**Hand-over note: toy quadcopter with prop guards**

I visited a toy company that moulds its own plastics and assembles by hand at benches. It wants a small indoor quadcopter with guarded propellers that looks like a helicopter on the shelf, for children who will fly it into walls. It plans 100,000 a year.

What they need:
- It fits a gift box with 250 x 200 x 95 mm inside, ready assembled, and weighs no more than 80 g with its battery.
- It is declared as a 3.7 V, 30 W toy, and flies for 6 minutes on a charge.
- With the battery half spent it still lifts at least 1.2 times its own weight.
- Flown into a flat wall from any side, the body or a guard touches before a blade does.
- It notices obstacles in front, behind and on both sides.
- It survives a fall of 1 m onto a hard floor.
- It must pass the toy standards EN 71-1 and EN 62115. The lab will look at fingers, blocked rotors and the battery.

What it must work with:
- their present 2.4 GHz handset
- their USB charging lead, which takes a two-pole BT2.0 battery plug. A child takes the battery out to charge it, without tools.

Their repair desk has screwdrivers but no soldering iron, and must be able to change a worn motor.

Cost: 9 dollars at the factory gate for aircraft and battery, without handset and charger. They were firm about this.

Limits at their end: moulds with side-moving pieces are slow and dear for them, so these are acceptable only on small parts. Long thin sections need about 0.8 mm in the middle to fill on their presses. Final assembly has no soldering station, only screwdrivers, cement and simple jigs.

---

**Thirty watts, four rotors**

The electrical rating sets the scale. 30 W over four rotors is 7.5 W each, or 2 A at 3.7 V. That suits a brushed coreless motor of 7 x 20 mm. Brushless motors would last longer, but each needs a three-phase controller, and 9 dollars doesn't stretch to four of those. A brushed motor needs one transistor and one diode.

I aim at 65 g. Adding up the pieces gives about 75 g, so I size everything for 75 g. A hover then takes 19 g of thrust from each rotor.

A bigger propeller would hover on less power, so I try 75 mm. With 3 mm of clearance and a 1.1 mm wall its ring is 83 mm across. Two of those beside a belly 36 mm wide make 202 mm, which is over the box's width before any styling. I take 55 mm, driven directly by the shaft.

On a full cell (4.2 V) the drop in cell, plugs and leads leaves 3.6 V at each motor. At 1.9 A, 0.8 ohm and 0.74 mN m per A, the speed is (3.6 - 1.5) / 0.00074 = 2,840 rad/s, about 27,000 rpm. I estimate 27 g of thrust a rotor there and 24 g on a half-spent cell. The second gives 4 x 24 / 75 = 1.28 times the weight.

**Hiding four rotors in a helicopter**

An X layout fits the box, but it puts two rings on each side and buries the helicopter. I choose a plus: one rotor in an open cockpit, one in a ring on each side, and one in a ring at the end of the tail boom. The front and tail rotors turn clockwise and the side pair anticlockwise, so yaw comes from pair against pair.

The price is unequal arms, 55.5 mm to the front and 94 mm to the tail. With equal thrust the lift acts (94 - 55.5) / 4 = 9.6 mm behind the side rotors' axis. I therefore put the cell, the heaviest bought part, at 13.3 mm.

**One frame, pulled along the rotor axes**

Separate guards would need screws and alignment at every rotor. Instead, deck, three rings, four motor cups, struts and the boom's lower half are one ABS moulding. Every feature in it must open vertically, so the lead channels are open underneath, the cups are open below, and the steel for the battery ledges comes down through the deck. It is a large tool, but it has no slides and replaces a dozen joints.

The fuselage is a second ABS shell with walls of about 1 mm, also drawn vertically. Seven screws from below hold it. Two of them tie the cockpit band to the frame's front rails, so that the guard and the front motor move together. The band alone would end at most 25 mm above the floor, just below the front blades, and a finger could reach them from the side. A wall on its edge therefore rises to 30 mm, 1.4 mm above the blades and 2 mm outside their tips. It weighs about 0.7 g and leaves a gap for each bar's foot. The cockpit bars are a separate moulding on four cemented pegs.

**Motors that come out again**

Glue would hold a motor cheaply, but the repair desk couldn't change it. Each can is pushed up between four sprung fingers until it meets their claws, which take the thrust. Ribs on a 6.9 mm circle grip the 7 mm can against its own torque. A stalled motor gives about 3 mN m. I estimate that a warm, relaxed cup at the loose end of its fit still holds 6, which needs testing. A snapped-on cap closes the cup below and stops the can in a landing.

Each cup hangs on three struts, and the deep one carries the leads. These end in keyed 2 mm plugs, so nobody solders at final assembly. The tail's deep strut runs on into two ribs under a plate in the boom, because the boom's slim end would otherwise carry the tail ring on a thin shell.

The propellers are polypropylene, which bends in a crash where a stiffer plastic would chip. The blades are 0.8 to 0.9 mm thick in the middle, as thin as these presses fill. Pips on blade and strut match each hand to its motor: one for clockwise, two for anticlockwise.

**Six minutes from a small belly**

With a 400 mAh cell the aircraft would weigh 72 g and hover on about 3.9 A, for 0.4 / 3.9 h = 6.2 minutes. That leaves almost nothing for climbing, so I take 500 mAh. At 75 g a hover draws about 4.1 A, which gives 0.5 / 4.1 h = 7.3 minutes. At the same section that cell would be about 9 mm longer, and the ledge for the rear latch, which ends 37.3 mm behind the side rotors' axis, would move back to 46 mm. There the opening that its mould steel needs would cut into the tail leg's socket and one of the boom's ribs. The cell therefore grows thicker instead of longer: on the same plan it takes 7.5 x 500 / 400 = 9.4 mm, and the case still has 14.5 mm free beneath it.

A bare pouch isn't something to hand to a child. Cell, foam pad and BT2.0 plug are shut in an ABS case. Its lid is welded on by ultrasound before final assembly, whose benches have no welder. The battery is pushed up into the belly, where the plug finds its socket and a latch catches at each end. Pinching two pads releases it.

A blocked rotor draws up to about 4.6 A, within its 5 A plug. All four blocked come to about 15 A, right at the battery plug's ten-second rating. Each motor therefore has its own shunt, and the controller cuts one that takes over 3 A for 0.2 s.

The flight board, 47 x 25 mm, stands on posts on the deck with controller, gyro, barometer and radio. A slide switch hangs under it, with its lever through the deck. The aerial is a 31 mm wire, a quarter wave at 2.4 GHz.

**Seeing over the rotors**

Sensors low in the body would look through spinning blades, and four scattered ones need four leads. I put them in one head on a hollow mast, with windows 71.5 mm above the floor, 21 mm above the highest rotor. Four infrared emitters flash in turn, so one receiver is enough: the timing tells the direction. A turret above it turns level echoes down onto it. The head's cover needs four slides for its windows. It is the only piece that does, and it is small.

**Putting it together**

Motors go in from below, then caps, leads and cemented legs. The board is screwed down and the motors plugged in. The head's lead is passed down the mast as its base goes on. With the cockpit bars cemented to the fuselage, one screw holds the mast in the roof. The lead has a loop that lets it be plugged in with the fuselage held 60 mm above the frame. Then come the seven screws, the battery and the propellers, the front one through the cockpit's side. For a motor change the fuselage comes off, the plug is drawn, propeller and cap are pulled off, and the motor is pushed out downward.

**Against the brief**

- Box: met, at about 220 x 181 x 83 mm in 250 x 200 x 95 mm.
- Mass: to be weighed; the pieces add up to about 75 g.
- 3.7 V, 30 W: met, at 8 A x 3.7 V = 29.6 W.
- Lift of 1.2 on a half-spent cell: 4 x 24 / 75 = 1.28 estimated, to be tested. It is a modest reserve. If the test falls short, the mouldings must lose mass.
- Six minutes: to be tested. The 7.3 minutes are for a hover that runs the cell flat, and leave little more than a minute's charge for climbing.
- Flat wall: met. The side blades run 3 mm inside their rings, the tail's 2.5 mm, and the front's inside the band's outline, at least 2 mm from its wall.
- Obstacles on four sides: covered by the layout; sensing distance to be tested, since only the middle of the turret's cone feeds the receiver directly.
- Fall of 1 m: to be tested. I would watch the boom's slim end, and the front motor's cap, which clears the floor by only 1.1 mm. Stopping 75 g within that gap takes 0.075 x 9.81 x 1 / 0.0011 = 670 N on average, so in a level fall the cap will strike. Whether cap, cup and front struts bear it, and the boom a blow on its ring, has to be worked out before release.
- EN 71-1 and EN 62115: to be tested. The wall on the cockpit band shuts the front blades off from the side, but a finger can still reach over it and down to them. That hazard is still open. The three guard rings end level with their blades, which a finger can touch from above. Above and below, all four rotors lack grilles, which would eat into the reserve of lift: 4 x 24 / 1.2 = 80 g leaves 5 g for them, less for any thrust they block. The lab must try whether a turning blade hurts a finger there. If it does, grilles must be added. A warning on the box and in the instructions says to keep fingers, hair and eyes away from the turning blades, but can't replace a guard. Blocked rotors have the 3 A cut-out, and the battery its shut case and protection board; a blocked motor's heat and a shorted battery must be tried too.
- Handset: the 2.4 GHz radio is there; pairing to be tested.
- Charging lead and battery without tools: met, by the battery's own BT2.0 plug and two pads pinched by hand.
- Motor change without solder: met, though seven screws must come out.
- Side-moving tooling, thin sections and assembly without solder: met, with slides only for the head's cover (about 26 x 27 x 11 mm), blades at least 0.8 mm thick in the middle, and plugs on the leads.
- 9 dollars: not costed. Brushed motors, the one-piece frame, tools without slides and a single receiver serve it. Parts, moulding and bench time must be priced, and the mould cavities for 100,000 a year worked out, before tools are ordered.

design.py (build123d, millimetres) builds the pieces and their assembly, and ends with product, the parts list, where each made piece names the folder of its shop programs. Its other words: bodies: what moves as one, the first standing still; joins: how the copies of a body hold; joints: a tree, each at 0 in the pose drawn; holds_by: the pair that keeps a setting, or hand, or load; cables: drawn only; order: each copy with the way it comes from, and how far; show: about six seconds of the product at work; yearly: how many are made in a year; spec: the ratings, loads, sizes and flows of such a product; drives: what moves each axis; balances: it walks, flies, swims or balances. Part 1 of 2:

FILE: design.py
"""Toy quadcopter in the shape of a helicopter: four guarded rotors in a plus, and an obstacle head on a mast."""
import math
from functools import cache

from build123d import *


WALL = 1.0
DRAFT = 1.0  # degrees
PLAY = 0.1  # between mouldings that slip together
CEMENT = 0.15  # play of a peg or tenon that is bonded with solvent
ON_BASE = (Align.CENTER, Align.CENTER, Align.MIN)
HANGING = (Align.CENTER, Align.CENTER, Align.MAX)

# Rotors: the middle of each propeller, the way its deep strut points, and its blade angle
SIDE_Y, SIDE_Z = 49.5, 28
FRONT, LEFT, TAIL, RIGHT = (-55.5, 0, 27), (0, -SIDE_Y, SIDE_Z), (94, 0, 50.5), (0, SIDE_Y, SIDE_Z)
ROTORS = {"front": (FRONT, 0, -86), "left": (LEFT, 90, -40), "tail": (TAIL, 180, -50), "right": (RIGHT, 270, 41)}

# Motor; heights from here to the struts count from the propeller's plane
MOTOR_D, MOTOR_L, SHAFT_D, SHAFT_OUT = 7, 20, 1.0, 5
MOTOR_TOP = -4.7
MOTOR_WIRE, HEAD_WIRE, CELL_WIRE = 0.8, 0.5, 1.6  # over the insulation: AWG 28, 32 and 22

# Propeller: radius, chord, blade angle
BLADE = [(0.8, 3.8, 26), (4, 6.0, 24), (8, 7.3, 20), (12, 7.9, 17), (16, 7.9, 14.5), (20, 7.2, 12.5), (23.5, 5.9, 11), (25.8, 4.4, 10), (27, 2.8, 9.5), (27.5, 1.2, 9)]
AEROFOIL = [(0, 0.35), (0.1, 0.85), (0.3, 1), (0.5, 1), (0.8, 0.88), (1, 0.4)]  # share of the chord from the leading edge, and share of the thickness there
BLADE_T, BLADE_BELLY = 0.8, 0.015  # the thinnest blade that fills in PP, and what it gains per mm of chord; the edges are 0.3 to 0.35
BLADE_CAMBER = 0.07  # how far the blade is arched, per mm of chord
HUB_D, HUB_BOTTOM, HUB_TOP = 4.3, -3.7, 3.2
HUB_BORE, HUB_GRIP = SHAFT_D + 0.12, SHAFT_D - 0.1  # three ribs are pressed on the 1 mm motor shaft
HUB_BORE_TOP = MOTOR_TOP + SHAFT_OUT  # the shaft's end stops the hub clear of the bearing
TURNS = {"front": -1, "left": 1, "tail": -1, "right": 1}  # seen from above, anticlockwise is 1
PIPS, PIP_D, PIP_H = {-1: (8,), 1: (8, 10)}, 1.1, 0.2  # how far out the pips stand on blades and struts; they match a propeller to its motor: one for A, two for B

# Motor cup and its end cap
CUP_GRIP, CUP_SEAT, CAP_BORE = MOTOR_D - 0.06, 2.8, MOTOR_D + 0.15  # four fingers spring on the 7 mm can, and the cap slips over it
CUP_TOP, CUP_WAIST, CUP_END, CAP_END = -3.8, -14.4, -19.3, -25.9
CUP_R, CUP_END_R, CUP_LIP_R = 4.8, 4.6, 2.8
WINDOW_W, WINDOW_SILL, CAP_SILL = 2.2, -11.5, -23.8
RIB_GRIP, RIB_END = MOTOR_D - 0.1, WINDOW_SILL + 1  # a rib in each finger grips the can down to the finger's stiff root, so that the motor's torque can't turn it
CAP_FLOOR, CAP_HOLE, CLAW_NOSE = MOTOR_TOP - MOTOR_L - 2 * PLAY, 5.4, 0.3  # through the hole the can is backed up while its propeller is pressed on
LUG_ANGLES, LUG_W, LUG_BITE = (90, 180, 270), 1.3, 0.7  # the cap's three loops snap over lugs on the cup, which also clock it
LUG_LEAD, LUG_HOLD = 20, 55  # slopes to the axis: the cap goes on with 2 N and pulls off with 10 to 20 N, or a nail lifts its loops
LOOP_R, LOOP_T, LOOP_LEG, LOOP_TOP, LOOP_ROOT = CUP_R + 0.08, 1.1, 1.1, -13, -23

# Struts: radius and height
DEEP_STRUT = [(4, -11.2), (28.5, -5.0), (30, -3.0), (31, -3.0), (31, -8), (6.6, -15.7), (6.4, CUP_END), (4, CUP_END)]
DEEP_W, CHANNEL_W, CHANNEL_ROOF = 4, 2 * MOTOR_WIRE + 0.2, 1.1  # the leads are laid into a channel under it
NIBS, NIB_GAP = (11, 15.5, 20), 2 * MOTOR_WIRE - 0.15  # ramps in the channel that pinch the pair of leads
TAIL_STRUT_TOP, TAIL_STRUT_FLARE = (30, -2.2), (21, 3.5)  # the tail's strut rises and widens into the boom's ribs: where it starts to widen, and its half width at the ring
SLIM_STRUT = [(4, -12.1), (31, -2.9), (31, -4.9), (4, -14.6)]
FRONT_STRUT = [(4, -11.8), (30.3, -9.5), (30.3, -12.3), (4, -14.6)]
SLIM_W, SLIM_ANGLE = 1.3, 120

# Guard rings: a round wall under a faceted flange; outlines count from the rotor's axis, y outward
SIDE_BORE_R, TAIL_BORE_R, RING_DEPTH, TAIL_RING_DEPTH, FLANGE = 30.5, 30, 3.8, 5.6, 1.3
SIDE_FLANGE = [(-23.2, -23.2), (-34.6, -3), (-25, 22.7), (8.7, 41.3), (23.8, 34.6), (20.6, 26.8), (24.2, 24), (34, 1.5), (27.5, -18.5), (22, -25.5)]
SIDE_WING = (70, 32, 6)  # the way the winglet points, where it starts to rise, and its dihedral
SIDE_POCKETS = [((-2, 33.9), 12.2), ((4.2, 33.1), 10.8), ((9.6, 31.9), 9.4), ((14.4, 30.3), 7.6)]  # root and length
SIDE_POCKET_ANGLE, FLANGE_CORNER = 29, 1.5
GUSSET = (11, -7.6)  # the ring's wall deepens toward the deep strut: half length and depth
TAIL_FLANGE = [(-31.15, 6), (-25.2, 23), (-4, 33.2), (25, 34.4), (32, 26.5), (24.4, 17.6)]
TAIL_POCKETS = [((13.5, 31), 10.5), ((18.6, 28), 8.2), ((22.6, 24.8), 6.6)]
TAIL_POCKET_ANGLE = 7
POCKET_DEPTH, RING_DRAFT = 0.4, 1.8
SIDE_NOTCHES, TAIL_RIB = (110, 120), 129  # angles of two notches across a side ring's rim, and of a rib outside the tail ring

# Fuselage: half widths of the flank at these heights, station by station
FLANK_Z = (29, 37, 45, 52, 59)
FLANK = {
    -52: (37.0, 32.5, 26.0, 17.5, 8.0),
    -41: (33.4, 29.2, 23.3, 15.8, 7.4),
    -30: (28.6, 24.8, 20.0, 14.2, 7.0),
    -19: (22.4, 20.0, 17.0, 13.1, 7.0),
    -8: (18.0, 16.9, 15.1, 12.4, 7.0),
    3: (16.6, 15.6, 14.1, 11.7, 7.0),
    14: (16.0, 15.0, 13.3, 10.9, 7.0),
    25: (14.5, 13.4, 11.9, 9.9, 7.0),
    36: (11.7, 10.9, 9.8, 8.6, 6.8),
    47: (9.0, 8.5, 7.9, 7.2, 6.2),
    58: (7.1, 6.7, 6.3, 5.9, 5.3),
    69: (5.9, 5.6, 5.3, 4.9, 4.5),
}
BAND_PLAN = {14: [(-94.3, 0), (-84, 22.6), (-66.5, 29.9), (-42, 35.5)], 30: [(-90.3, 0), (-79.6, 22.2), (-65, 29.2), (-42, 35)]}  # by height
DECK_TOP = 28  # the seam between frame and fuselage
BOOM_END = TAIL[0] + TAIL_FLANGE[0][0] - 0.15
TOP_LINE = [(-100, 22.3), (-81, 22.6), (-66, 24.2), (-47, 25), (-43, 27), (-40.5, 30.5), (-36.6, 37), (-33.2, 44), (-30.6, 48.6), (-30.2, 50.7), (-25.5, 56.8), (6, 55.7), (21, 51.9), (72, 50.7)]
RIM_LINE = [(-100, 14.6), (-48, 14.3), (-38, 15.2), (-27.6, 17.6), (-24.4, 24), (-23.8, DECK_TOP), (21.5, DECK_TOP), (29, 37.8), (41, 40.2), (52, 43.3), (BOOM_END, 44.8)]
COCKPIT = [(-90.2, 0), (-79.2, 19.8), (-77, 22), (-65, 27.5), (-55.5, 30.1), (-46.8, 31.5), (-43, 30.8), (-39.2, 27), (-35.6, 20.6), (-32.2, 13.6), (-30.6, 8.6)]  # the opening, in plan
ARCH_X = -28.2
FENCE = (0.55, 1.6)  # a wall on the band's edge, 1.4 higher than the front blades: its faces, counted outward from the opening
TOP_ROUNDS = {3: 8, 4: 8, 5: 20, 10: 1.5}  # corners of the top line that are rounded, and their radii
BULKHEAD_X, BULKHEAD_R = -23.5, 65
BAND_RIBS = (-56, -39.5)
SHOULDER = [(0, 9.6, 55.9), (19.8, 3.5, 52.3), (19.8, 10.3, 50.9)]
ROOF_PANEL, ROOF_PANEL_Z, ROOF_UNDER = (-15, 8, 7.7), 55.4, 54.1  # from, to, half width
FAIRING = [(-0.6, 9), (-0.6, 17.4), (10.2, 20.1), (21.5, 24.4), (29, 17.9), (41, 11.3), (55, 5.9), (55, 3)]
FAIRING_TOPS = [[(0, 16.5, 36.8), (10.2, 20, 39.7), (21, 13, 42.2)], [(10.2, 20, 39.7), (21.2, 24.2, 39.6), (50, 7, 45.6)]]
SCOOP = [(21.4, 13.5), (32.6, 11.2), (32.6, 12.6), (21.4, 18)]
VENT_X, VENT_PITCH, VENT_Y, VENT_SIZE = -5.3, 4, 11.4, (1.7, 2)
GROOVE, GROOVE_DEPTH = [(28.8, 0), (33, 1.9), (61.6, 2.3), (61.6, 0)], 0.9
LOUVRE_X, LOUVRE_PITCH, LOUVRE_GROUP, LOUVRES, LOUVRE_W, LOUVRE_RAKE = 21.4, 2.3, 8.5, 13, 0.9, 18

# Cockpit bars: x and the height of their upper and lower faces; x, y and width in plan
BAR_TOP = [(-81, 22.6), (-80.4, 27.2), (-77.3, 31.5), (-71.8, 35.7), (-66.2, 39.5), (-62, 42.5), (-29.2, 51.7)]
BAR_UNDER = [(-79.1, 22.6), (-79, 26.7), (-76.4, 30.6), (-70.9, 34.4), (-65.3, 38), (-61.4, 40.7), (-31.9, 49.5)]  # 2.3 clear of the blade tips
BAR_PLAN = [(-82.5, 22.7, 2), (-61.3, 10.7, 2.9), (-28, 10.3, 2.9)]
VEE = [(-70.5, 0), (-62.6, 11), (-59.6, 10.4), (-67.4, 0)]
BAR_FOOT, BAR_HEAD = (-79.9, 21.1, 22.6), (-30.2, 10.3, 49.5)
BAR_PEG_D, BAR_PEG_L, FOOT_PEG_L = 1.4, 2.6, 1.6
NOSE_SEAT, NOSE_PAD = 16.2, 14.5  # under each bar's foot the band is screwed to a pad on the rail's tip: its upper and lower face

# Frame under the fuselage
DECK_UNDER = DECK_TOP - WALL
DECK = [(-24, 0), (-24, 12), (-26.5, 23), (-23.2, 24.5), (-23.2, 28), (21.5, 28), (21.5, 0)]
APRON_BOTTOM = 20.3
RAIL_OUT = [(-80, 22.7), (-73, 25.8), (-66, 28.3), (-56, 31.1), (-46.5, 33.2), (-41, 32.3), (-35, 29.8), (-27.8, 26)]
RAIL_IN = [(-28.4, 24.7), (-35.5, 28.5), (-39.3, 28.6), (-48.3, 28.8), (-51, 30.8), (-56, 29.7), (-65.6, 27), (-72.5, 24.5), (-79.5, 21.4)]
RAIL_SIDE = [(-82, 14.7), (-50, 14.7), (-49, 14.2), (-38.5, 14.2), (-29, APRON_BOTTOM), (-27, APRON_BOTTOM), (-27, 26), (-29, 26), (-38, 17.7), (-82, 17.7)]
KEEL = [(21.5, 24.3, 23.9, DECK_UNDER), (29, 17.8, 14.5, DECK_UNDER), (36.4, 13.8, 11.9, DECK_UNDER), (41, 11.2, 6, 29.6), (52, 7.1, 3.6, 37), (BOOM_END + 0.5, 5.7, 3.4, 42.5)]  # x, half width at rim and keel, keel height
BAY_PLAY, BAY_BOTTOM, BAY_WAIST = 0.15, 19, (-4, 27, 23.5)  # the bay's ends guide the battery onto its socket; its sides are cut up for the fingers: from, to, height
SPRUE_X, SPRUE_HOLE = 0, 5  # where the sprue is drilled out of the deck
BOOM_RIB, BOOM_RIB_T = [(42, 4.2), (52, 2.1), (BOOM_END + 0.8, 2.1)], 1.3  # its inner face in plan
BOOM_RIB_TOP = [(41, 39), (47, 45), (54, 48.7), (BOOM_END + 1, 48.7)]
BOOM_BRIDGE, BOOM_LIP = 59, (59.5, 61, 4.7, 47)  # where the plate over the ribs starts; lips that key the fuselage's end: from, to, half width, height
NOSE_HATCH, SIDE_HATCH, TAIL_HATCH = (-22.4, -15.2, -3, 6.8), (2.4, 12.5, 12.8, 17.4), (52.6, 2.2)  # ways for the motors' plugs
LAMP_HATCH, PLUG_HATCH, SWITCH_SLOT = (-2.3, 3, 12.8, 16.2), (-9.8, -5.4, -3.9, 3.9), (2.2, 5)

# Self-tapping screws 1.7 x 6 and their bosses
SCREW_D, SCREW_L, SCREW_HEAD, PILOT_D, CLEAR_D, BOSS_D, WELL_D = 1.7, 6, 3.2, 1.35, 1.9, 3.5, 3.6
SHELL_SCREWS = [(-20.5, 13.8, 42), (-20.5, -13.8, 42), (18, 17.5, 33.5), (18, -17.5, 33.5), (40.3, 0, 43.5)]  # where boss and post meet
POST_WEB, POST_SEAT = 1.2, 0.8

# Legs
LEG_T, LEG_TOP, LEG_Y, LEG_SPLAY, LEG_BEVEL = 2.4, 14.2, 30.6, 19, 0.3
LEG = [(-48.4, LEG_TOP), (-50.2, 2.2), (-53.2, 1.8), (-53.9, 2.9), (-55.3, 2.5), (-54.6, 0), (-46, 0), (-37.4, LEG_TOP)]
LEG_WINDOW = [(-46.6, 12.7), (-48, 2.6), (-47, 2.6), (-40.9, 12.7)]
LEG_TENON = (-47.6, -42.4, 1.7, LEG_TOP + 3.3)  # from, to, thickness and the height of its tip
TAIL_LEG = [(43, 31), (50.6, 17.6), (58, 5.8), (61.3, 0), (65.6, 0), (66.9, 1.6), (67.2, 4.6), (65.9, 4.6), (65.2, 3.6), (64, 4.6), (54.4, 31.8), (52, 37)]
TAIL_LEG_WINDOW = [(48, 29.6), (54.6, 17.2), (56.8, 17.8), (52.2, 31.4)]
TAIL_TENON = (44.2, 51, LEG_T, 40.2)

# Obstacle head; sizes across count from its own axis
HEAD_X, HEAD_L, HEAD_W, HEAD_BOTTOM, HEAD_TOP, HEAD_EDGE = -0.4, 25.2, 21.4, 65.5, 76.6, 1.6
HEAD_WALL = 1.2
CHEEK, CHEEK_TOP = [(-5.4, 10), (-3.9, 13), (3.9, 13), (5.4, 10)], 75
EYE_Z, EYE_D, EYE_RING_D = 71.5, 3.4, 5.5
LID_GROOVE_X, LID_GROOVE_PITCH, LID_GROOVE, LID = -0.8, 3.3, 0.4, 1.3
MAST_L, MAST_W, MAST_CORNER, MAST_DRAFT = 11, 9, 1.5, 0.6
MAST_FOOT, MAST_FLOOR, MAST_RIBS = 51, 1.3, (-5.3, 3.3)  # the mast stands in a socket under the roof, which two cross ribs tie to the flanks
MAST_SCREW_X, MAST_HOLE = -2.8, (2, 4.6, 6.8)  # the way for the lead's plug: x, length, width
LEAD_CLIP, LEAD_CLIP_D = (11, 46), 1.8  # two pegs under the roof grip the head's lead: x and the height of their tips
ROOF_SPRUE = 5.2  # where the sprue is drilled out of the lead's way
HEAD_SCREWS, HEAD_BOARD_Z, HEAD_BOARD_T, HEAD_BOARD = [(6.8, 6.1), (-6.8, -6.1)], 67.9, 0.8, (20.4, 17.6)
TURRET_D, TURRET_TUBE_D, TURRET_H, TURRET_SPIGOT = 5.2, 4.2, 6, 2.4
LIGHT_WALL_D, MIRROR_R = 7.5, 1.4  # a tube shuts the receiver off from the emitters; a cone in the turret's top turns level echoes down onto it
EMITTER_R = {0: 4.9, 90: 5.3, 180: 4.3, 270: 5.3}  # by the way it looks, so that each lens stands at its window
RECEIVER_PINS, HEAD_LEAD_PADS = (-1.8, 0, 1.8), [(1.6, y) for y in (-1.4, 0, 1.4)]

# Flight board and what stands on it
BOARD_Z, BOARD_T = 33, 1.0
BOARD = [(-19.5, 0), (-19.5, 9.5), (-16.5, 12.5), (24, 12.5), (27.5, 9), (27.5, 0)]
BOARD_SCREWS, BOARD_PEGS = [(-16.3, 9.3), (21.3, -9.3)], [(-11.8, -10.2), (21.3, 9.3)]
MOTOR_SOCKETS = {"front": (-17.3, 4.4, 90), "left": (6.2, -10.2, 0), "tail": (25.2, -3.8, 90), "right": (6.2, 10.2, 0)}  # x, y, angle
HEAD_SOCKET, BATTERY_SOCKET, SWITCH, AERIAL = (25.2, 3.4, 90), (-7.6, 0, 90), (-16.5, -6.5, 90), (16.5, -6.3)
BAROMETER, BAROMETER_FOAM, FOAM_CORNER = (18.2, 5), (5, 7, 3), 1  # open foam keeps draught and light off the pressure sensor
FOAM_DRY_LANE = 4  # its adhesive lies in two stripes, one on each side of the sensor, and leaves the port in the sensor's lid open
PLUG_PITCH, MOTOR_PITCH, POWER_PITCH, LED_PITCH, SWITCH_PITCH = 1.25, 2, 3, 2.54, 2.5
SWITCH_H, SWITCH_LEVER = 3.5, 10
SOCKET_H, PLUG_TOP, POWER_SOCKET_H, POWER_PLUG_TOP, PLUG_TIGHT = 4.2, 5.6, 6, 9.5, 0.04
BLUE_LED, BLUE_Z, BLUE_REACH = (-18, 0), 27.4, 2.8  # where the legs enter the board, the height of the lamp, and from the legs to its flange
GREEN_LED_Y, GREEN_Z, GREEN_REACH = 11, 28.4, 2.6
LED_D, LED_NOTCH = 3, 3.2

# Battery: a cell with its plug in a welded case, which is pushed up into the bay and latches at both ends
CELL_L, CELL_W, CELL_T, CELL_X, GUARD_L = 38, 20, 9.4, 13.3, 3  # the length counts the protection board at the front
PAD, PAD_CORNER = (26, 14, 1.5), 2  # soft polyurethane foam, squeezed by a third
CASE_X0, CASE_X1, CASE_HALF, CASE_T, CASE_WALL, CASE_LID = -10.4, 33.8, 11.4, 0.9, 1.1, 1.2  # sizes at its top; the walls taper to the rim
CELL_Z = DECK_UNDER - CASE_T - PAD[2] * 2 / 3 - CELL_T
CASE_BOTTOM = CELL_Z - CASE_LID
CELL_STOP = (3.1, 8, 21.4)  # a cross wall takes the cell in a crash: clear of the plug, and arched over the leads to this y and height
LATCHES = [(CASE_X0, 6.5, 180), (CASE_X1, -5.5, 0)]  # x, y and the way it faces; the sizes below count outward from the case's end
LATCH_GAP, LATCH_T, LATCH_W, LATCH_BITE = 1.1, 0.9, 7.4, 0.55
LEDGE, LEDGE_Z = (2.25, 3.45), (16.6, 17.8)  # the frame's bar that it stands on
PRESS_W, PRESS_OUT, PRESS_Z = 4, 4.7, (13.2, 16.2)  # the pad that a finger presses


def both_sides(half):
    """A closed outline from its half on the +y side."""
    return list(half) + [(x, -y) for x, y in reversed(half) if y]


def on_side(points, side):
    return [(p[0], side * p[1], *p[2:]) for p in points]


def inset(points, by):
    """A closed outline moved inward, with mitred corners."""
    turn = math.copysign(1, sum(a[0] * b[1] - b[0] * a[1] for a, b in zip(points, points[1:] + points[:1])))
    moved = []
    for a, b, c in zip(points[-1:] + points[:-1], points, points[1:] + points[:1]):
        m, n = (Vector(p[1] - q[1], q[0] - p[0]).normalized() * turn for p, q in ((a, b), (b, c)))
        p = Vector(b) + (m + n) * (by / (1 + m.dot(n)))
        moved.append((p.X, p.Y))
    return moved


def height_on(line, x):
    (x0, z0), (x1, z1) = next((pair for pair in zip(line, line[1:]) if x <= pair[1][0]), line[-2:])
    return z0 + (z1 - z0) * (x - x0) / (x1 - x0)


def lean(height, draft=DRAFT):
    return abs(height) * math.tan(math.radians(draft))


def oblong(x0, x1, y0, y1):
    return [(x0, y0), (x1, y0), (x1, y1), (x0, y1)]


def outline(points, rounds=None):
    """A polygon that faces up, whichever way round its corners run; rounds gives some corners a radius, by their number."""
    backward = sum(a[0] * b[1] - b[0] * a[1] for a, b in zip(points, points[1:] + points[:1])) < 0
    face = Face(Wire.make_polygon(points[::-1] if backward else points))
    for k, radius in (rounds or {}).items():
        face = face.fillet_2d(radius, [face.vertices().sort_by_distance(Vector(points[k]))[0]])
    return face


def drafted(points, z0, z1, draft=DRAFT):
    """An outline drawn from z0 to z1, narrowing by the draft as it goes."""
    ends = [(points, z0), (inset(points, lean(z1 - z0, draft)), z1)]
    return Solid.make_loft([Wire.make_polygon([(x, y, z) for x, y in ring]) for ring, z in ends], ruled=True)


def across(points, half=120, rounds=None):
    """An outline in x and z, drawn out to both sides."""
    return Solid.extrude(Plane.XZ.offset(half) * outline(points, rounds), (0, 2 * half, 0))


def pin(x, y, z0, z1, d, draft=0.6):
    """A round boss, peg or core pin of diameter d at z0 that narrows toward z1."""
    plane = Plane((x, y, z0), x_dir=(1, 0, 0), z_dir=(0, 0, math.copysign(1, z1 - z0)))
    if not draft:
        return Solid.make_cylinder(d / 2, abs(z1 - z0), plane)
    return Solid.make_cone(d / 2, d / 2 - math.copysign(lean(z1 - z0, draft), draft), abs(z1 - z0), plane)


def tenon(sizes, y, foot):
    """A leg's flat tenon, with a lead-in at its tip."""
    x0, x1, thickness, tip = sizes
    with BuildPart() as part:
        add(drafted(oblong(x0, x1, y - thickness / 2, y + thickness / 2), foot, tip, 0))
        chamfer(part.edges().group_by(Axis.Z)[-1], 0.3)
    return part.part


def peg(x, y, z0, z1, d, draft=0):
    """A peg with a lead-in at its tip, where it is d across."""
    with BuildPart() as part:
        add(pin(x, y, z1, z0, d, -draft))
        chamfer(part.edges().filter_by(GeomType.CIRCLE).sort_by(Axis.Z)[-1 if z1 > z0 else 0], 0.3)
    return part.part


def facet(corners, sunk=0):
    """The plane through three corners, facing up."""
    a, b, c = map(Vector, corners)
    normal = (b - a).cross(c - a).normalized()
    return Plane(a, z_dir=normal * math.copysign(1, normal.Z)).offset(-sunk)


def rotor_place(name):
    centre, heading, _ = ROTORS[name]
    return Location(centre, (0, 0, heading))


# ---------------------------------------------------------------- fuselage

def flank_rows(wall):
    """The flank's half widths, a wall's thickness further in."""
    xs, rows = list(FLANK), list(FLANK.values())
    for i, x in enumerate(xs):
        a, b, row = max(i - 1, 0), min(i + 1, len(xs) - 1), []
        for k, y in enumerate(rows[i]):
            c, d = max(k - 1, 0), min(k + 1, len(FLANK_Z) - 1)
            along, up = (rows[b][k] - rows[a][k]) / (xs[b] - xs[a]), (rows[i][d] - rows[i][c]) / (FLANK_Z[d] - FLANK_Z[c])
            row.append(y - wall * math.hypot(1, along, up if k else 0))
        yield x, row


@cache
def flanks(wall):
    with BuildPart() as body:
        for x, row in flank_rows(wall):
            flank, foot = list(zip(row, FLANK_Z)), (row[0] + lean(FLANK_Z[0] - 8, 1.5), 8)
            with BuildSketch(Plane.YZ.offset(x)):
                with BuildLine():
                    for side in (1, -1):
                        Line((side * foot[0], foot[1]), (side * row[0], FLANK_Z[0]))
                        Spline([(side * y, z) for y, z in flank])
                    for y, z in (foot, flank[-1]):
                        Line((y, z), (-y, z))
                make_face()
        loft()
        add(drafted(oblong(-100, min(FLANK) + 2, -45, 45), 8, 30, 0))
    return body.part


@cache
def band(wall):
    """The cockpit band's plan, flared downward, and open to the rear."""
    with BuildPart() as body:
        for z in (6, 60):
            (z0, low), (z1, high) = BAND_PLAN.items()
            half = [tuple(p + (q - p) * (z - z0) / (z1 - z0) for p, q in zip(a, b)) for a, b in zip(low, high)]
            nose, corner, middle, rear, end = inset(both_sides(half + [(80, 50)]), wall)[:5]
            with BuildSketch(Plane.XY.offset(z)):
                with BuildLine():
                    for side in (1, -1):
                        Line(*on_side([nose, corner], side))
                        ThreePointArc(*on_side([corner, middle, rear], side))
                        Line(*on_side([rear, end], side))
                    Line(end, (end[0], -end[1]))
                make_face()
        loft(ruled=True)
    return body.part


@cache
def hull(wall):
    """The fuselage as one solid: its outside with no wall, the room in it with one."""
    with BuildPart() as body:
        add(flanks(wall))
        add(band(wall), mode=Mode.INTERSECT)
        add(across(inset(TOP_LINE + [(TOP_LINE[-1][0], 0), (TOP_LINE[0][0], 0)], 1.1 * wall), rounds=None if wall else TOP_ROUNDS), mode=Mode.INTERSECT)
        for side in (1, -1):
            with BuildPart(mode=Mode.PRIVATE) as shoulder:
                add(drafted(on_side(oblong(-6, SHOULDER[1][0] + wall, 0.5, 20), side), 45, 62, 0))
                split(bisect_by=facet(on_side(SHOULDER, side), wall), keep=Keep.TOP)
            add(shoulder.part, mode=Mode.SUBTRACT)
            with BuildPart(mode=Mode.PRIVATE) as fairing:
                add(drafted(inset(on_side(FAIRING, side), wall - lean(DECK_TOP - 20)), 20, 50))
                for top in FAIRING_TOPS:
                    split(bisect_by=facet(on_side(top, side), wall), keep=Keep.BOTTOM)
            add(fairing.part)

        # Sunk roof panel, and the groove down the boom
        x0, x1, half = ROOF_PANEL
        if wall:
            add(drafted(oblong(x0 - wall, x1 + 6, -20, 20), ROOF_PANEL_Z + (ROOF_UNDER - ROOF_PANEL_Z) * wall / WALL, 62, -3), mode=Mode.SUBTRACT)
        else:
            add(drafted(oblong(x0, x1, -half, half), ROOF_PANEL_Z, 58, -10), mode=Mode.SUBTRACT)
        floor = height_on(TOP_LINE, GROOVE[2][0]) - GROOVE_DEPTH - wall
        groove = both_sides(GROOVE[:-1]) if not wall else both_sides(GROOVE[:2] + [(70, GROOVE[2][1])])
        add(drafted(inset(groove, 0.5 - 0.75 * wall), floor, 54, -18), mode=Mode.SUBTRACT)
    return body.part


def under_rim(lift=0):
    """All that lies under the fuselage's rim."""
    line = [(x, z + lift) for x, z in RIM_LINE]
    return across([(-140, line[0][1]), *line, (170, line[-1][1]), (170, -30), (-140, -30)], 140)


def bulkhead_disc(z0, z1, back, draft):
    """The room in front of the curved wall behind the front rotor."""
    return pin(BULKHEAD_X - BULKHEAD_R, 0, z0, z1, 2 * (BULKHEAD_R + back), draft)


def lamp_notch(z, down):
    """A notch for a 3 mm lamp that looks along x, open upward or downward."""
    with BuildPart() as notch:
        with BuildSketch(Plane.YZ):
            with Locations((0, z)):
                Circle(LED_NOTCH / 2)
                Rectangle(LED_NOTCH, 2, align=(Align.CENTER, Align.MAX if down else Align.MIN))
        extrude(amount=2.6, both=True)
    return notch.part


def lamp_notches(down):
    places = [(Location((BULKHEAD_X, 0, 0)), BLUE_Z)] + [(Location((0, side * 17.5, 0), (0, 0, 90)), GREEN_Z) for side in (1, -1)]
    return [place * lamp_notch(z, down) for place, z in places]


def mast_plan(grow=0):
    with BuildSketch() as plan:
        RectangleRounded(MAST_L + 2 * grow, MAST_W + 2 * grow, MAST_CORNER + grow)
    return plan.sketch


def mast_body(z0, z1, grow=0, draft=MAST_DRAFT):
    """The mast's outline between two heights, grown all round; it widens upward from its foot."""
    with BuildPart() as body:
        for z in (z0, z1):
            with BuildSketch(Plane.XY.offset(z)):
                add(mast_plan(grow + (z - MAST_FOOT) * math.tan(math.radians(draft))))
        loft(ruled=True)
    return body.part


def mast_socket(wall=0):
    """The room for the mast in the roof, or what lies within a wall's share of it."""
    return Pos(HEAD_X, 0, 0) * mast_body(MAST_FOOT - wall * MAST_FLOOR, ROOF_PANEL_Z + 0.5, PLAY + wall * WALL)


def nose_boss(side, play=0):
    """Under a bar's foot, and joined to the band's corner."""
    x, y, z = BAR_FOOT
    web = [(x - 1.4, y - 0.8), (x + 1.5, y + 0.6), (x + 1.5, y + 4), (x - 4.5, y + 4), (x - 4.5, y - 0.8)]
    return pin(x, side * y, NOSE_SEAT, z, BOSS_D + 2 * play, -0.6), drafted(inset(on_side(web, side), -play), NOSE_SEAT, z - 0.5, -0.6)


@cache
def fuselage_openings():
    """Vents, scoops and louvres, all drawn straight up."""
    with BuildPart() as vents:
        with BuildSketch(Plane.XY.offset(47)):
            with Locations((VENT_X, 0)), GridLocations(VENT_PITCH, 2 * VENT_Y, 4, 2):
                SlotOverall(VENT_SIZE[1], VENT_SIZE[0], rotation=90)
        extrude(amount=12)
        with BuildSketch(Plane.XY.offset(49.2)):
            for k in range(LOUVRES):
                x = LOUVRE_X + LOUVRE_GROUP * (k // 3) + LOUVRE_PITCH * (k % 3)
                y0, y1 = (2.2 if k < 3 else 3), height_on([(s, row[3]) for s, row in FLANK.items()], x + 2) - 1.7
                rake = lean(y1 - y0, LOUVRE_RAKE)
                for side in (1, -1):
                    add(outline(on_side([(x, y0), (x + LOUVRE_W, y0), (x + LOUVRE_W + rake, y1), (x + rake, y1)], side)))
        extrude(amount=4)
        for side in (1, -1):
            add(drafted(on_side(SCOOP, side), 39, 45, -DRAFT))
    return vents.part


@cache
def boss_core(x, y, z):
    """A boss is cored up to the skin, so that no sink mark shows over it."""
    return pin(x, y, z, 58, PILOT_D + 0.05) & hull(WALL)


@cache
def make_fuselage():
    with BuildPart() as shell:
        add(hull(0))
        add(hull(WALL), mode=Mode.SUBTRACT)

        # Bulkhead, band ribs and bosses grow from the skin
        with BuildPart(mode=Mode.PRIVATE) as inside:
            add(bulkhead_disc(DECK_TOP, 60, WALL - 0.1, -0.7))
            add(bulkhead_disc(DECK_TOP, 60, 0, 0.7), mode=Mode.SUBTRACT)
            split(bisect_by=Plane.YZ.offset(-31), keep=Keep.TOP)
            for side in (1, -1):
                for x in BAND_RIBS:
                    add(drafted(on_side(oblong(x - 0.65, x + 0.65, height_on(RAIL_OUT, x) - 1.1, 40), side), 40, height_on(RAIL_SIDE[:-4:-1], x), 0.6))
                add(nose_boss(side)[1])
                add(pin(BAR_HEAD[0], side * BAR_HEAD[1], BAR_HEAD[2] + 5, BAR_HEAD[2] - 3, 3.4))
            for x, y, z in SHELL_SCREWS:
                add(pin(x, y, z, 58, BOSS_D, -0.6))
            add(mast_socket(1))
            for x in MAST_RIBS:
                add(drafted(oblong(x - 0.45, x + 0.45, -15, 15), MAST_FOOT, 58, -0.6))
            x, z = LEAD_CLIP
            for side in (1, -1):
                add(peg(x, side * (LEAD_CLIP_D + 3 * HEAD_WIRE - 0.1) / 2, 58, z, LEAD_CLIP_D, 0.6))
            add(hull(WALL / 2), mode=Mode.INTERSECT)
        add(inside.part)
        add(under_rim(), mode=Mode.SUBTRACT)
        split(bisect_by=Plane.YZ.offset(BOOM_END), keep=Keep.BOTTOM)

        # Open cockpit under an arched brow
        with BuildSketch(Plane.XY.offset(10)):
            with BuildLine():
                for side in (1, -1):
                    Polyline(on_side(COCKPIT, side))
                ThreePointArc(COCKPIT[-1], (ARCH_X, 0), on_side(COCKPIT, -1)[-1])
            make_face()
        extrude(amount=50, mode=Mode.SUBTRACT)

        # Seats for the cockpit bars
        for side in (1, -1):
            x, y, z = BAR_FOOT
            add(nose_boss(side)[0])
            add(pin(x, side * y, z + 1, z - FOOT_PEG_L - 0.2, BAR_PEG_D + CEMENT, 0), mode=Mode.SUBTRACT)
            add(pin(x, side * y, NOSE_SEAT, z, PILOT_D + 0.05), mode=Mode.SUBTRACT)
            add(drafted(on_side(oblong(BAR_TOP[0][0] - PLAY, x + 2, y - 2, y + 3), side), z, z + 1, -10), mode=Mode.SUBTRACT)
            x, y, z = BAR_HEAD
            add(pin(x, side * y, z, z - 3, 3.3))
            add(pin(x, side * y, z + 1, z - 3.1, BAR_PEG_D + CEMENT, 0), mode=Mode.SUBTRACT)
            add(drafted(on_side(oblong(x - 3, BAR_TOP[-1][0] + PLAY, y - 1.4, y + 1.4), side), z, z + 5, -DRAFT), mode=Mode.SUBTRACT)

        # A wall on the band's edge keeps fingers off the front blades from the side; it leaves a gap for each bar's foot
        with BuildPart(mode=Mode.PRIVATE) as fence:
            near, far = FENCE
            add(drafted(inset(both_sides(COCKPIT), -far), 21, 31, 0.6))
            add(drafted(inset(both_sides(COCKPIT), -near), 20, 32, -0.6), mode=Mode.SUBTRACT)
            root = [(x, z - WALL / 2) for x, z in TOP_LINE[:6]]
            add(across(root + [(root[0][0], root[-1][1])]), mode=Mode.INTERSECT)
            x, y, z = BAR_FOOT
            for side in (1, -1):
                add(drafted(on_side(oblong(x - 3, x + 2.3, y - 2.3, y + 3), side), z - 1, 32, -0.6), mode=Mode.SUBTRACT)
        add(fence.part)

        add(fuselage_openings(), mode=Mode.SUBTRACT)
        add(lamp_notches(down=True), mode=Mode.SUBTRACT)
        for x, y, z in SHELL_SCREWS:
            add(boss_core(x, y, z), mode=Mode.SUBTRACT)

        # The mast's socket, with its screw and the lead's way in the floor
        add(mast_socket(), mode=Mode.SUBTRACT)
        with BuildSketch(Plane.XY.offset(MAST_FOOT - MAST_FLOOR - 0.5)):
            with Locations((HEAD_X + MAST_SCREW_X, 0)):
                Circle(CLEAR_D / 2)
            with Locations((HEAD_X + MAST_HOLE[0], 0)):
                RectangleRounded(*MAST_HOLE[1:], 0.5)
                Circle(ROOF_SPRUE / 2)
        extrude(amount=MAST_FLOOR + 1, mode=Mode.SUBTRACT)
    return shell.part


def bar_strip(side):
    """One long bar in plan."""
    near, far = ([(x, side * (y + way * width / 2)) for x, y, width in BAR_PLAN] for way in (1, -1))
    return near + far[::-1]


def vee_line(x):
    return height_on(BAR_TOP[-2:], x) + 0.1 * (BAR_TOP[-2][0] - x)


@cache
def make_cockpit_bars():
    with BuildPart() as bars:
        with BuildSketch(Plane.XZ):
            with BuildLine():
                Spline(BAR_TOP[:-1])
                Polyline(*BAR_TOP[-2:], (BAR_TOP[-1][0], BAR_HEAD[2]), *BAR_UNDER[:-3:-1])
                Spline(BAR_UNDER[:-1])
                Line(BAR_UNDER[0], BAR_TOP[0])
            make_face()
        extrude(amount=30, both=True)
        add(Compound([drafted(bar_strip(side), 20, 54, 0.55) for side in (1, -1)]), mode=Mode.INTERSECT)

        # The vee that ties the bars together
        with BuildPart(mode=Mode.PRIVATE) as vee:
            add(drafted(VEE + on_side(VEE[-2:0:-1], -1), 37, 45))
            add(across([(x, vee_line(x) - drop) for x, drop in ((-75, 0.1), (-55, 0.1), (-55, 1.45), (-75, 1.45))]), mode=Mode.INTERSECT)
        add(vee.part)
        for side in (1, -1):
            for (x, y, z), length in ((BAR_FOOT, FOOT_PEG_L), (BAR_HEAD, BAR_PEG_L)):
                add(peg(x, side * y, z + 0.5, z - length, BAR_PEG_D))
    return bars.part


# ---------------------------------------------------------------- frame

def strut(profile, width, draft):
    """A strut along x whose sides lean by the draft, inward toward its underside if it is positive."""
    with BuildPart() as part:
        add(across(profile, width))
        top, bottom = max(z for _, z in profile) + 0.1, min(z for _, z in profile) - 0.1
        add(drafted(oblong(0, 40, -width / 2, width / 2), *((top, bottom) if draft > 0 else (bottom, top)), abs(draft)), mode=Mode.INTERSECT)
    return part.part


def strut_top(name):
    """The upper edge of a deep strut, from the cup outward."""
    return [DEEP_STRUT[0], {"front": (32.5, -3.5), "tail": TAIL_STRUT_TOP}.get(name, DEEP_STRUT[1])]


def flared(half, wide, end):
    """The tail strut or its channel in plan, widening toward the ring."""
    return both_sides([(0, half), (TAIL_STRUT_FLARE[0], half), (TAIL_BORE_R, wide), (end, wide)])


def deep_strut(name):
    if name == "front":
        return strut(strut_top(name) + [(32.5, APRON_BOTTOM - FRONT[2])] + DEEP_STRUT[5:], DEEP_W, 0.6)
    if name == "tail":
        top = TAIL_STRUT_TOP[1]
        return across(strut_top(name) + [(DEEP_STRUT[3][0], top)] + DEEP_STRUT[4:]) & drafted(flared(DEEP_W / 2 + 0.1, TAIL_STRUT_FLARE[1], 40), top + 0.1, CUP_END - 0.1, 0.6)
    return strut(DEEP_STRUT, DEEP_W, 0.6)


@cache
def lead_channel(name):
    """Open underneath from end to end; the tail's runs on between the boom's ribs as the hatch for its plug."""
    top, bottom, half = strut_top(name), DEEP_STRUT[5:3:-1], CHANNEL_W / 2 + 0.1
    end = TAIL[0] - TAIL_HATCH[0] if name == "tail" else 35
    roof = [(r, height_on(top, min(r, top[1][0])) - CHANNEL_ROOF) for r in (CUP_R, top[1][0], end)]
    with BuildPart() as channel:
        add(across([(CUP_R - 0.2, -27), *roof, (end, -27)], 4))
        add(drafted(flared(half, TAIL_HATCH[1] + 0.2, 45) if name == "tail" else oblong(0, 45, -half, half), -27, 0, 0.6), mode=Mode.INTERSECT)
        for r in NIBS:
            high, low = height_on(top, r) - CHANNEL_ROOF, height_on(bottom, r)
            nib = [(NIB_GAP / 2, high + 0.5), (NIB_GAP / 2, high - 1.4), (half, low), (2, low), (2, high + 0.5)]
            add([Location((r, 0, 0), (0, 0, turn)) * across(nib, 0.45) for turn in (90, -90)], mode=Mode.SUBTRACT)
        if name == "tail":
            add(drafted(oblong(TAIL[0] - BOOM_BRIDGE, end, -TAIL_HATCH[1] + 0.02, TAIL_HATCH[1] - 0.02), roof[-1][1] - 0.5, BOOM_RIB_TOP[-1][1] - TAIL[2] + 0.3, 0.6))
    return channel.part


def pip(r, z):
    """A low, flat-topped cone on a sloping face at height z."""
    return Solid.make_cone(PIP_D / 2 + 0.15, PIP_D / 2 - 0.2, PIP_H + 0.3, Plane((r, 0, z - 0.3)))


def cup_lug():
    """Its tip lies on the cup's waist; the slopes above and below run into the cup's wall."""
    tip, depth = LOOP_R + LUG_BITE, LUG_BITE + 0.3
    rise, drop = (depth / math.tan(math.radians(slope)) for slope in (LUG_HOLD, LUG_LEAD))
    return across([(tip - depth, CUP_WAIST + rise), (tip, CUP_WAIST), (tip, CUP_WAIST - 0.2), (tip - depth, CUP_WAIST - 0.2 - drop)], LUG_W / 2)


def cup_windows(sill, top, inner):
    half, flare = WINDOW_W / 2, lean(top - sill)
    with BuildPart() as windows:
        with BuildSketch(Plane.YZ.offset(inner)):
            add(outline([(-half, sill), (half, sill), (half + flare, top), (-half - flare, top)], {0: 0.7, 1: 0.7}))
        extrude(amount=5.5 - inner)
    return [Rot(0, 0, 45 + 90 * k) * windows.part for k in range(4)]


@cache
def cup_bore():
    """The fingers centre the can in a short seat, under claws that take the thrust; four ribs lead it in and grip it, without draft where they press."""
    r, grip, rib, seat = MOTOR_D / 2, CUP_GRIP / 2, RIB_GRIP / 2, MOTOR_TOP - CUP_SEAT
    mouth = r + lean(seat - 1 - CUP_END, 1.2)
    with BuildPart() as bore:
        with BuildSketch(Plane.XZ):
            add(outline([(0, MOTOR_TOP + CLAW_NOSE), (CUP_LIP_R, MOTOR_TOP + CLAW_NOSE), (CUP_LIP_R, MOTOR_TOP), (grip, MOTOR_TOP), (r, seat), (r + 0.02, seat - 1),
                         (mouth, CUP_END + 0.25), (mouth + 0.1, CUP_END), (0, CUP_END)]))
        revolve(axis=Axis.Z)
        with PolarLocations(0, 4):
            add(across([(rib, MOTOR_TOP), (rib, RIB_END), (r + 0.12, CUP_END + 1.2), (r + 0.5, CUP_END + 0.2), (r + 0.5, MOTOR_TOP)], 0.25), mode=Mode.SUBTRACT)
    return bore.part


@cache
def motor_mount(name):
    """A motor cup on its three struts; the deep one points along x."""
    with BuildPart() as mount:
        with BuildSketch(Plane.XZ):
            nose = MOTOR_TOP + CLAW_NOSE - 0.05
            add(outline([(0, nose), (CUP_LIP_R - 0.05, nose), (MOTOR_D / 2 - 0.1, CUP_TOP), (4.2, CUP_TOP), (4.55, CUP_TOP - 1.8), (CUP_R, CUP_WAIST), (CUP_END_R, CUP_END), (0, CUP_END)]))
        revolve(axis=Axis.Z)
        add(deep_strut(name))
        add([pip(r, height_on(strut_top(name), r)) for r in PIPS[TURNS[name]]])
        add([Rot(0, 0, angle) * cup_lug() for angle in LUG_ANGLES])
        for angle in (SLIM_ANGLE, -SLIM_ANGLE):
            add(Rot(0, 0, angle) * strut(FRONT_STRUT if name == "front" else SLIM_STRUT, SLIM_W + 0.1, -0.6))
        add(cup_bore(), mode=Mode.SUBTRACT)
        add(cup_windows(WINDOW_SILL, CUP_TOP + 0.5, CUP_LIP_R - 0.6), mode=Mode.SUBTRACT)
    return mount.part


def wing_pocket(root, length, angle):
    """A stepped pocket in a winglet, in plan."""
    shape = [(0, 0), (length, 0), (length - 0.3, -1.3), (0.62 * length, -1.3), (0.5 * length, -2.1), (2.2, -2.1)]
    c, s = math.cos(math.radians(angle)), math.sin(math.radians(angle))
    return [(root[0] + u * c - v * s, root[1] + u * s + v * c) for u, v in shape]


def ring_wall(bore, depth):
    """A guard's round wall, before it is bored."""
    with BuildPart() as ring:
        with BuildSketch(Plane.XZ):
            r = bore + WALL + 0.1
            add(outline([(bore - 1, 0), (r, 0), (r - lean(depth, RING_DRAFT), -depth), (bore - 1, -depth)]))
        revolve(axis=Axis.Z)
    return ring.part


def strut_posts(bore):
    post = drafted(oblong(bore - 0.5, bore + 0.8, -0.8, 0.8), SLIM_STRUT[2][1] - 0.2, -0.3)
    return [Rot(0, 0, angle) * post for angle in (SLIM_ANGLE, -SLIM_ANGLE)]


def nick(bore, angle):
    """A short decorative slit in a flange's corner."""
    return Rot(0, 0, angle) * drafted(oblong(bore + 1.2, bore + 2, -2.2, 2.2), -POCKET_DEPTH, 1, -5)


@cache
def side_guard():
    """The right ring round its own axis."""
    heading, hinge, dihedral = SIDE_WING

    def bent(top, bottom):
        line = [(-50, 0), (hinge, 0), (hinge + 20, lean(20, dihedral))]
        return Rot(0, 0, heading) * across([(r, z + top) for r, z in line] + [(r, z + bottom) for r, z in line[::-1]], 60)

    with BuildPart() as guard:
        with BuildSketch(Plane.XY.offset(-3)):
            add(outline(SIDE_FLANGE, dict.fromkeys((1, 2, 3, 4, 6, 7), FLANGE_CORNER)))
        extrude(amount=6)
        add(bent(0, -FLANGE), mode=Mode.INTERSECT)
        add(ring_wall(SIDE_BORE_R, RING_DEPTH))
        half, depth = GUSSET
        gusset = across([(-half - 3, -3), (-DEEP_W / 2 - 0.4, depth), (DEEP_W / 2 + 0.4, depth), (half + 3, -3)], 40) & ring_wall(SIDE_BORE_R - 0.1, -depth + 0.5)
        add(gusset.solids().sort_by(Axis.Y)[0])
        for root, length in SIDE_POCKETS:
            add(drafted(wing_pocket(root, length, SIDE_POCKET_ANGLE), -1, 3, 0) & bent(2, -POCKET_DEPTH), mode=Mode.SUBTRACT)
        add([nick(SIDE_BORE_R, angle) for angle in (185, 2)], mode=Mode.SUBTRACT)
        add([Rot(0, 0, angle) * drafted(oblong(SIDE_BORE_R - 1, SIDE_BORE_R + 2.5, -0.2, 0.2), -0.2, 0.5, -20) for angle in SIDE_NOTCHES], mode=Mode.SUBTRACT)
    return guard.part


@cache
def tail_guard():
    with BuildPart() as guard:
        with BuildSketch():
            add(outline(both_sides(TAIL_FLANGE), dict.fromkeys((1, 2, 3, 4, -2, -3, -4, -5), FLANGE_CORNER)))
        extrude(amount=-FLANGE)
        add(ring_wall(TAIL_BORE_R, TAIL_RING_DEPTH + 0.5))
        add(across([(-40, -TAIL_RING_DEPTH - 0.3), (40, -RING_DEPTH + 0.3), (40, -9), (-40, -9)]), mode=Mode.SUBTRACT)
        x, low = TAIL_FLANGE[0][0], KEEL[-1][3] - TAIL[2]
        add(Rot(0, 0, 90) * across([(-5.8, -1), (-5.7, -5.6), (-3.4, low), (3.4, low), (5.7, -5.6), (5.8, -1)], 40) & drafted(oblong(x, -29, -7, 7), -0.1, low, -1.2))  # closes the boom
        for side in (1, -1):
            for root, length in TAIL_POCKETS:
                add(drafted(on_side(wing_pocket(root, length, TAIL_POCKET_ANGLE), side), -POCKET_DEPTH, 1, 0), mode=Mode.SUBTRACT)
            add([nick(TAIL_BORE_R, side * angle) for angle in (138, 96)], mode=Mode.SUBTRACT)
            add(Rot(0, 0, side * TAIL_RIB) * drafted(oblong(TAIL_BORE_R + 0.3, TAIL_BORE_R + 1.5, -0.5, 0.5), -1, -TAIL_RING_DEPTH + 0.3))
    return guard.part


@cache
def keel(wall):
    """The boom's lower half: its outside, or the room in it."""
    sections = []
    for k, (x, rim, flat, low) in enumerate(KEEL):
        top = height_on(RIM_LINE, x)
        x -= wall * (0.5 if k == len(KEEL) - 1 else 0.3 if k != 1 else 0)
        rim, flat, low = rim - 1.3 * wall, flat - 1.25 * wall, low + wall * (1 if k < 3 else 1.1)
        half = [(flat, low), (rim, top + 0.1 + 0.3 * wall), (rim + 0.1, top + 4)]
        sections.append(Wire.make_polygon([(x, y, z) for y, z in half] + [(x, -y, z) for y, z in half[::-1]]))
    return Solid.make_loft(sections, ruled=True)


def keel_height(x):
    return height_on([(row[0], row[3]) for row in KEEL], x)


def screw_wells():
    """From below, the driver's way to each fuselage screw."""
    return [pin(x, y, z - POST_WEB, 22, WELL_D, -0.6) for x, y, z in SHELL_SCREWS]


def over_keel():
    """All that lies above the middle of the keel's floor."""
    line = [(x, low + WALL / 2) for x, _, _, low in KEEL]
    return across([*line, (line[-1][0] + 1, line[-1][1]), (line[-1][0] + 1, 60), (line[0][0], 60)])


def boom_ribs():
    """Two ribs under a plate carry the tail's strut on through the boom's slim end; the tail leg's socket stands between them."""
    x0, x1, thickness, tip = TAIL_TENON
    top, (lip0, lip1, lip_half, lip_top) = BOOM_RIB_TOP[-1][1], BOOM_LIP
    with BuildPart() as ribs:
        for side in (1, -1):
            plan = BOOM_RIB + [(x, y + BOOM_RIB_T) for x, y in BOOM_RIB[::-1]]
            add(drafted(on_side(plan, side), top + 0.1, DECK_TOP, -0.55))
        add(drafted(oblong(BOOM_BRIDGE, BOOM_END + 0.8, -TAIL_HATCH[1] - 0.5, TAIL_HATCH[1] + 0.5), top + 0.1, top - 2, 0))
        add(across([*BOOM_RIB_TOP, (BOOM_RIB_TOP[-1][0], 20), (BOOM_RIB_TOP[0][0], 20)]), mode=Mode.INTERSECT)
        with BuildPart(mode=Mode.PRIVATE) as lips:
            add(drafted(oblong(lip0, lip1, -lip_half, lip_half), lip_top, KEEL[-1][3] - 2, -0.6))
            chamfer(lips.edges().group_by(Axis.Z)[-1].filter_by(Axis.X), 0.6)
        add(lips.part)
        add(drafted(oblong(x0 - 1.8, x1 + 1.6, -thickness / 2 - 0.9, thickness / 2 + 0.9), tip + 0.2, DECK_TOP, -0.6))
        add(over_keel(), mode=Mode.INTERSECT)
        add(under_rim(-0.5) - keel(WALL / 2) - across(oblong(BOOM_END, BOOM_END + 2, 40, 50)), mode=Mode.SUBTRACT)
    return ribs.part


def leg_sockets():
    """Mortises for the three legs, which widen toward their mouths."""
    legs = [(LEG_TENON, LEG_Y, LEG_TOP - 1), (LEG_TENON, -LEG_Y, LEG_TOP - 1), (TAIL_TENON, 0, DECK_TOP + 2)]
    return [drafted(inset(oblong(x0, x1, y - t / 2, y + t / 2), 0.02 - CEMENT / 2), tip + 0.5, foot, -0.6) for (x0, x1, t, tip), y, foot in legs]


def case_plan(grow=0):
    return oblong(CASE_X0 - grow, CASE_X1 + grow, -CASE_HALF - grow, CASE_HALF + grow)


def latch_places():
    return [Location((x, y, 0), (0, 0, angle)) for x, y, angle in LATCHES]


def ledge_ways(floor):
    """The steel that forms the top of each latch's ledge comes down through the deck."""
    half = LATCH_W / 2 + 0.25
    return [place * drafted(oblong(LEDGE[0] - 0.3, LEDGE[1] + 0.15, -half, half), floor, DECK_TOP + 12, -0.55) for place in latch_places()]

def battery_bay():
    """Guide walls round the battery, and at each end a stirrup for its latch."""
    x0, x1, waist = BAY_WAIST
    half, (low, high) = LATCH_W / 2 + 0.2, LEDGE_Z
    with BuildPart() as bay:
        add(drafted(case_plan(BAY_PLAY + WALL + 0.1), DECK_UNDER + 0.4, BAY_BOTTOM, 0.6))
        add(across([(x0 - 4, BAY_BOTTOM - 1), (x0, waist), (x1, waist), (x1 + 4, BAY_BOTTOM - 1)], 20), mode=Mode.SUBTRACT)
        for place in latch_places():
            add(place * drafted(oblong(BAY_PLAY + 0.2, LEDGE[1] + 0.1, -half - WALL - 0.2, half + WALL + 0.2), DECK_TOP - 0.1, low, 0.6))
        add(drafted(case_plan(BAY_PLAY), DECK_TOP, low - 1, -0.6), mode=Mode.SUBTRACT)
        for place in latch_places():
            recess = [(-1, DECK_TOP), (LEDGE[0] - 0.1, DECK_TOP), (LEDGE[0], low + 0.4), (LEDGE[0] + 0.3, low), (LEDGE[0] + 0.3, low - 1), (-1, low - 1)]
            add(place * (across(recess) & drafted(oblong(-2, 5, -half, half), DECK_TOP, low - 1, -0.6)), mode=Mode.SUBTRACT)
    return bay.part


@cache
def make_frame():
    with BuildPart() as frame:
        # Deck between the rings, and the apron behind the front rotor
        add(drafted(both_sides(DECK[1:-1]), DECK_TOP, DECK_UNDER, 0))
        add(bulkhead_disc(20, 30, WALL / 2, 0), mode=Mode.SUBTRACT)
        with BuildPart(mode=Mode.PRIVATE) as apron:
            add(bulkhead_disc(APRON_BOTTOM, DECK_TOP, WALL - 0.2, -1.3))
            add(bulkhead_disc(APRON_BOTTOM, DECK_TOP, -0.2, -1.3), mode=Mode.SUBTRACT)
            add(drafted(both_sides([(-32, 26.3), (-28, 26), (-20, 22)]), APRON_BOTTOM, DECK_TOP + 1, 1.5), mode=Mode.INTERSECT)
        add(apron.part)

        # Rails inside the cockpit band, which carry the front struts and the legs
        for side in (1, -1):
            add(drafted(on_side(RAIL_OUT + RAIL_IN, side), 14, 27, 0.8) & across(RAIL_SIDE))
            x, y = BAR_FOOT[0], side * BAR_FOOT[1]
            add(list(nose_boss(side, 0.2)), mode=Mode.SUBTRACT)
            add(pin(x, y, NOSE_SEAT, NOSE_PAD, BOSS_D + 0.3, 0))
            add(pin(x, y, NOSE_SEAT, NOSE_PAD, CLEAR_D, 0), mode=Mode.SUBTRACT)

        # Lower half of the boom
        add(keel(0) & under_rim())
        add(keel(WALL), mode=Mode.SUBTRACT)
        add(boom_ribs())

        # Guard rings
        add(Location(RIGHT) * side_guard())
        add(mirror(Location(RIGHT) * side_guard(), Plane.XZ, mode=Mode.PRIVATE))
        add(Location(TAIL) * tail_guard())
        for name, bore in (("left", SIDE_BORE_R), ("right", SIDE_BORE_R), ("tail", TAIL_BORE_R)):
            x, y, z = ROTORS[name][0]
            add(pin(x, y, z - 9, z + 3, 2 * (bore - lean(9, 1.5)), -1.5), mode=Mode.SUBTRACT)
            add([rotor_place(name) * post for post in strut_posts(bore)])

        # Cups, struts and the leads' channels
        for name in ROTORS:
            add(rotor_place(name) * motor_mount(name))
            add(rotor_place(name) * lead_channel(name), mode=Mode.SUBTRACT)

        add(battery_bay())
        add(ledge_ways(LEDGE_Z[1]), mode=Mode.SUBTRACT)

        # Posts for the fuselage's screws and for the board
        for x, y, z in SHELL_SCREWS:
            with BuildPart(mode=Mode.PRIVATE) as post:
                add(pin(x, y, z + POST_SEAT, DECK_UNDER + 0.3, WELL_D + 1.8, -0.6))
                if x > KEEL[0][0]:
                    add(over_keel(), mode=Mode.INTERSECT)
            add(post.part)
            add(pin(x, y, z, z + 2, BOSS_D + 3 * PLAY, -10), mode=Mode.SUBTRACT)
            add(pin(x, y, z + 1, z - 2, CLEAR_D, 0), mode=Mode.SUBTRACT)
        add(screw_wells(), mode=Mode.SUBTRACT)
        for x, y in BOARD_SCREWS:
            add(pin(x, y, BOARD_Z, DECK_TOP - 0.3, BOSS_D, -DRAFT))
            add(pin(x, y, BOARD_Z, BOARD_Z + BOARD_T - SCREW_L - 0.3, PILOT_D), mode=Mode.SUBTRACT)
        for x, y in BOARD_PEGS:
            add(pin(x, y, BOARD_Z, DECK_TOP - 0.3, 2.8, -DRAFT))
            add(peg(x, y, BOARD_Z - 0.5, BOARD_Z + 1.6, 1.4))

        add(leg_sockets(), mode=Mode.SUBTRACT)

        # Hatches for the plugs, the switch and the lamps
        (x, y, _), (width, length) = SWITCH, SWITCH_SLOT
        add([drafted(oblong(*hatch), DECK_UNDER - 0.1, DECK_TOP + 1, 0) for hatch in (PLUG_HATCH, (x - width / 2, x + width / 2, y - length / 2, y + length / 2))], mode=Mode.SUBTRACT)
        add(drafted(oblong(*NOSE_HATCH), DECK_UNDER - 0.1, DECK_TOP + 1, 0), mode=Mode.SUBTRACT)
        for side in (1, -1):
            add([drafted(on_side(oblong(*hatch), side), DECK_UNDER - 0.1, DECK_TOP + 1, 0) for hatch in (SIDE_HATCH, LAMP_HATCH)], mode=Mode.SUBTRACT)
        add(lamp_notches(down=False), mode=Mode.SUBTRACT)
        add(pin(SPRUE_X, 0, DECK_UNDER - 1, DECK_TOP + 1, SPRUE_HOLE, 0), mode=Mode.SUBTRACT)
    return frame.part


def cap_windows():
    return cup_windows(CAP_SILL, CUP_END + 0.5, MOTOR_D / 2 - 0.3)


def cap_slots():
    """Between the legs of each loop, up to its bar, which lies on the lug's upper slope."""
    slope, half = 1 / math.tan(math.radians(LUG_HOLD)), LUG_W / 2 + PLAY
    under = [(r, CUP_WAIST + 0.03 + (LOOP_R + LUG_BITE - r) * slope) for r in (LOOP_R - 0.1, LOOP_R + LUG_BITE)]
    slot = [(CUP_END_R - 0.1, CAP_END), (CUP_END_R - 0.02, CUP_END), *under, (7, under[1][1]), (7, CAP_END)]
    return [Rot(0, 0, angle) * (across(slot, 2) & drafted(oblong(0, 8, -half, half), LOOP_TOP, CAP_END, -0.6)) for angle in LUG_ANGLES]


def make_cup_cap():
    """The cup's floor, which stops the motor in a landing. It is slit along x, where the leads are laid in from the side, and it pulls off for a change of motor."""
    out, half = LOOP_R + LOOP_T, LUG_W / 2 + PLAY + LOOP_LEG
    loop = [(4, CUP_END), (LOOP_R - 0.05, CUP_END), (LOOP_R, LOOP_TOP - 0.4), (LOOP_R + 0.3, LOOP_TOP), (out - 0.3, LOOP_TOP), (out - 0.05, LOOP_TOP - 0.4), (out + 0.02, CUP_END - 0.5), (4, LOOP_ROOT)]
    with BuildPart() as cap:
        add(pin(0, 0, CUP_END, CAP_END, 2 * CUP_END_R, DRAFT))
        fillet(cap.edges().filter_by(GeomType.CIRCLE).sort_by(Axis.Z)[0], 0.7)
        add(strut([(4, CUP_END), (DEEP_STRUT[-2][0], CUP_END), (5.9, CAP_END + 2), (4, CAP_END + 0.6)], DEEP_W - 0.1, 0.6))
        add([Rot(0, 0, angle) * (across(loop, 3) & drafted(oblong(0, 8, -half, half), LOOP_TOP + 0.1, LOOP_ROOT, -0.6)) for angle in LUG_ANGLES])
        add(cap_slots(), mode=Mode.SUBTRACT)
        with BuildSketch(Plane.XZ):
            r, hole = CAP_BORE / 2, CAP_HOLE / 2
            add(outline([(0, CAP_END), (hole, CAP_END), (hole, CAP_FLOOR), (r - 0.02, CAP_FLOOR), (r + 0.04, CUP_END - 0.3), (r + 0.2, CUP_END), (0, CUP_END)]))
        revolve(axis=Axis.Z, mode=Mode.SUBTRACT)
        add(cap_windows(), mode=Mode.SUBTRACT)
        add(drafted(oblong(0, 10, -CHANNEL_W / 2 - 0.05, CHANNEL_W / 2 + 0.05), CAP_END - 1, CUP_END + 1, 0.6), mode=Mode.SUBTRACT)
    return cap.part
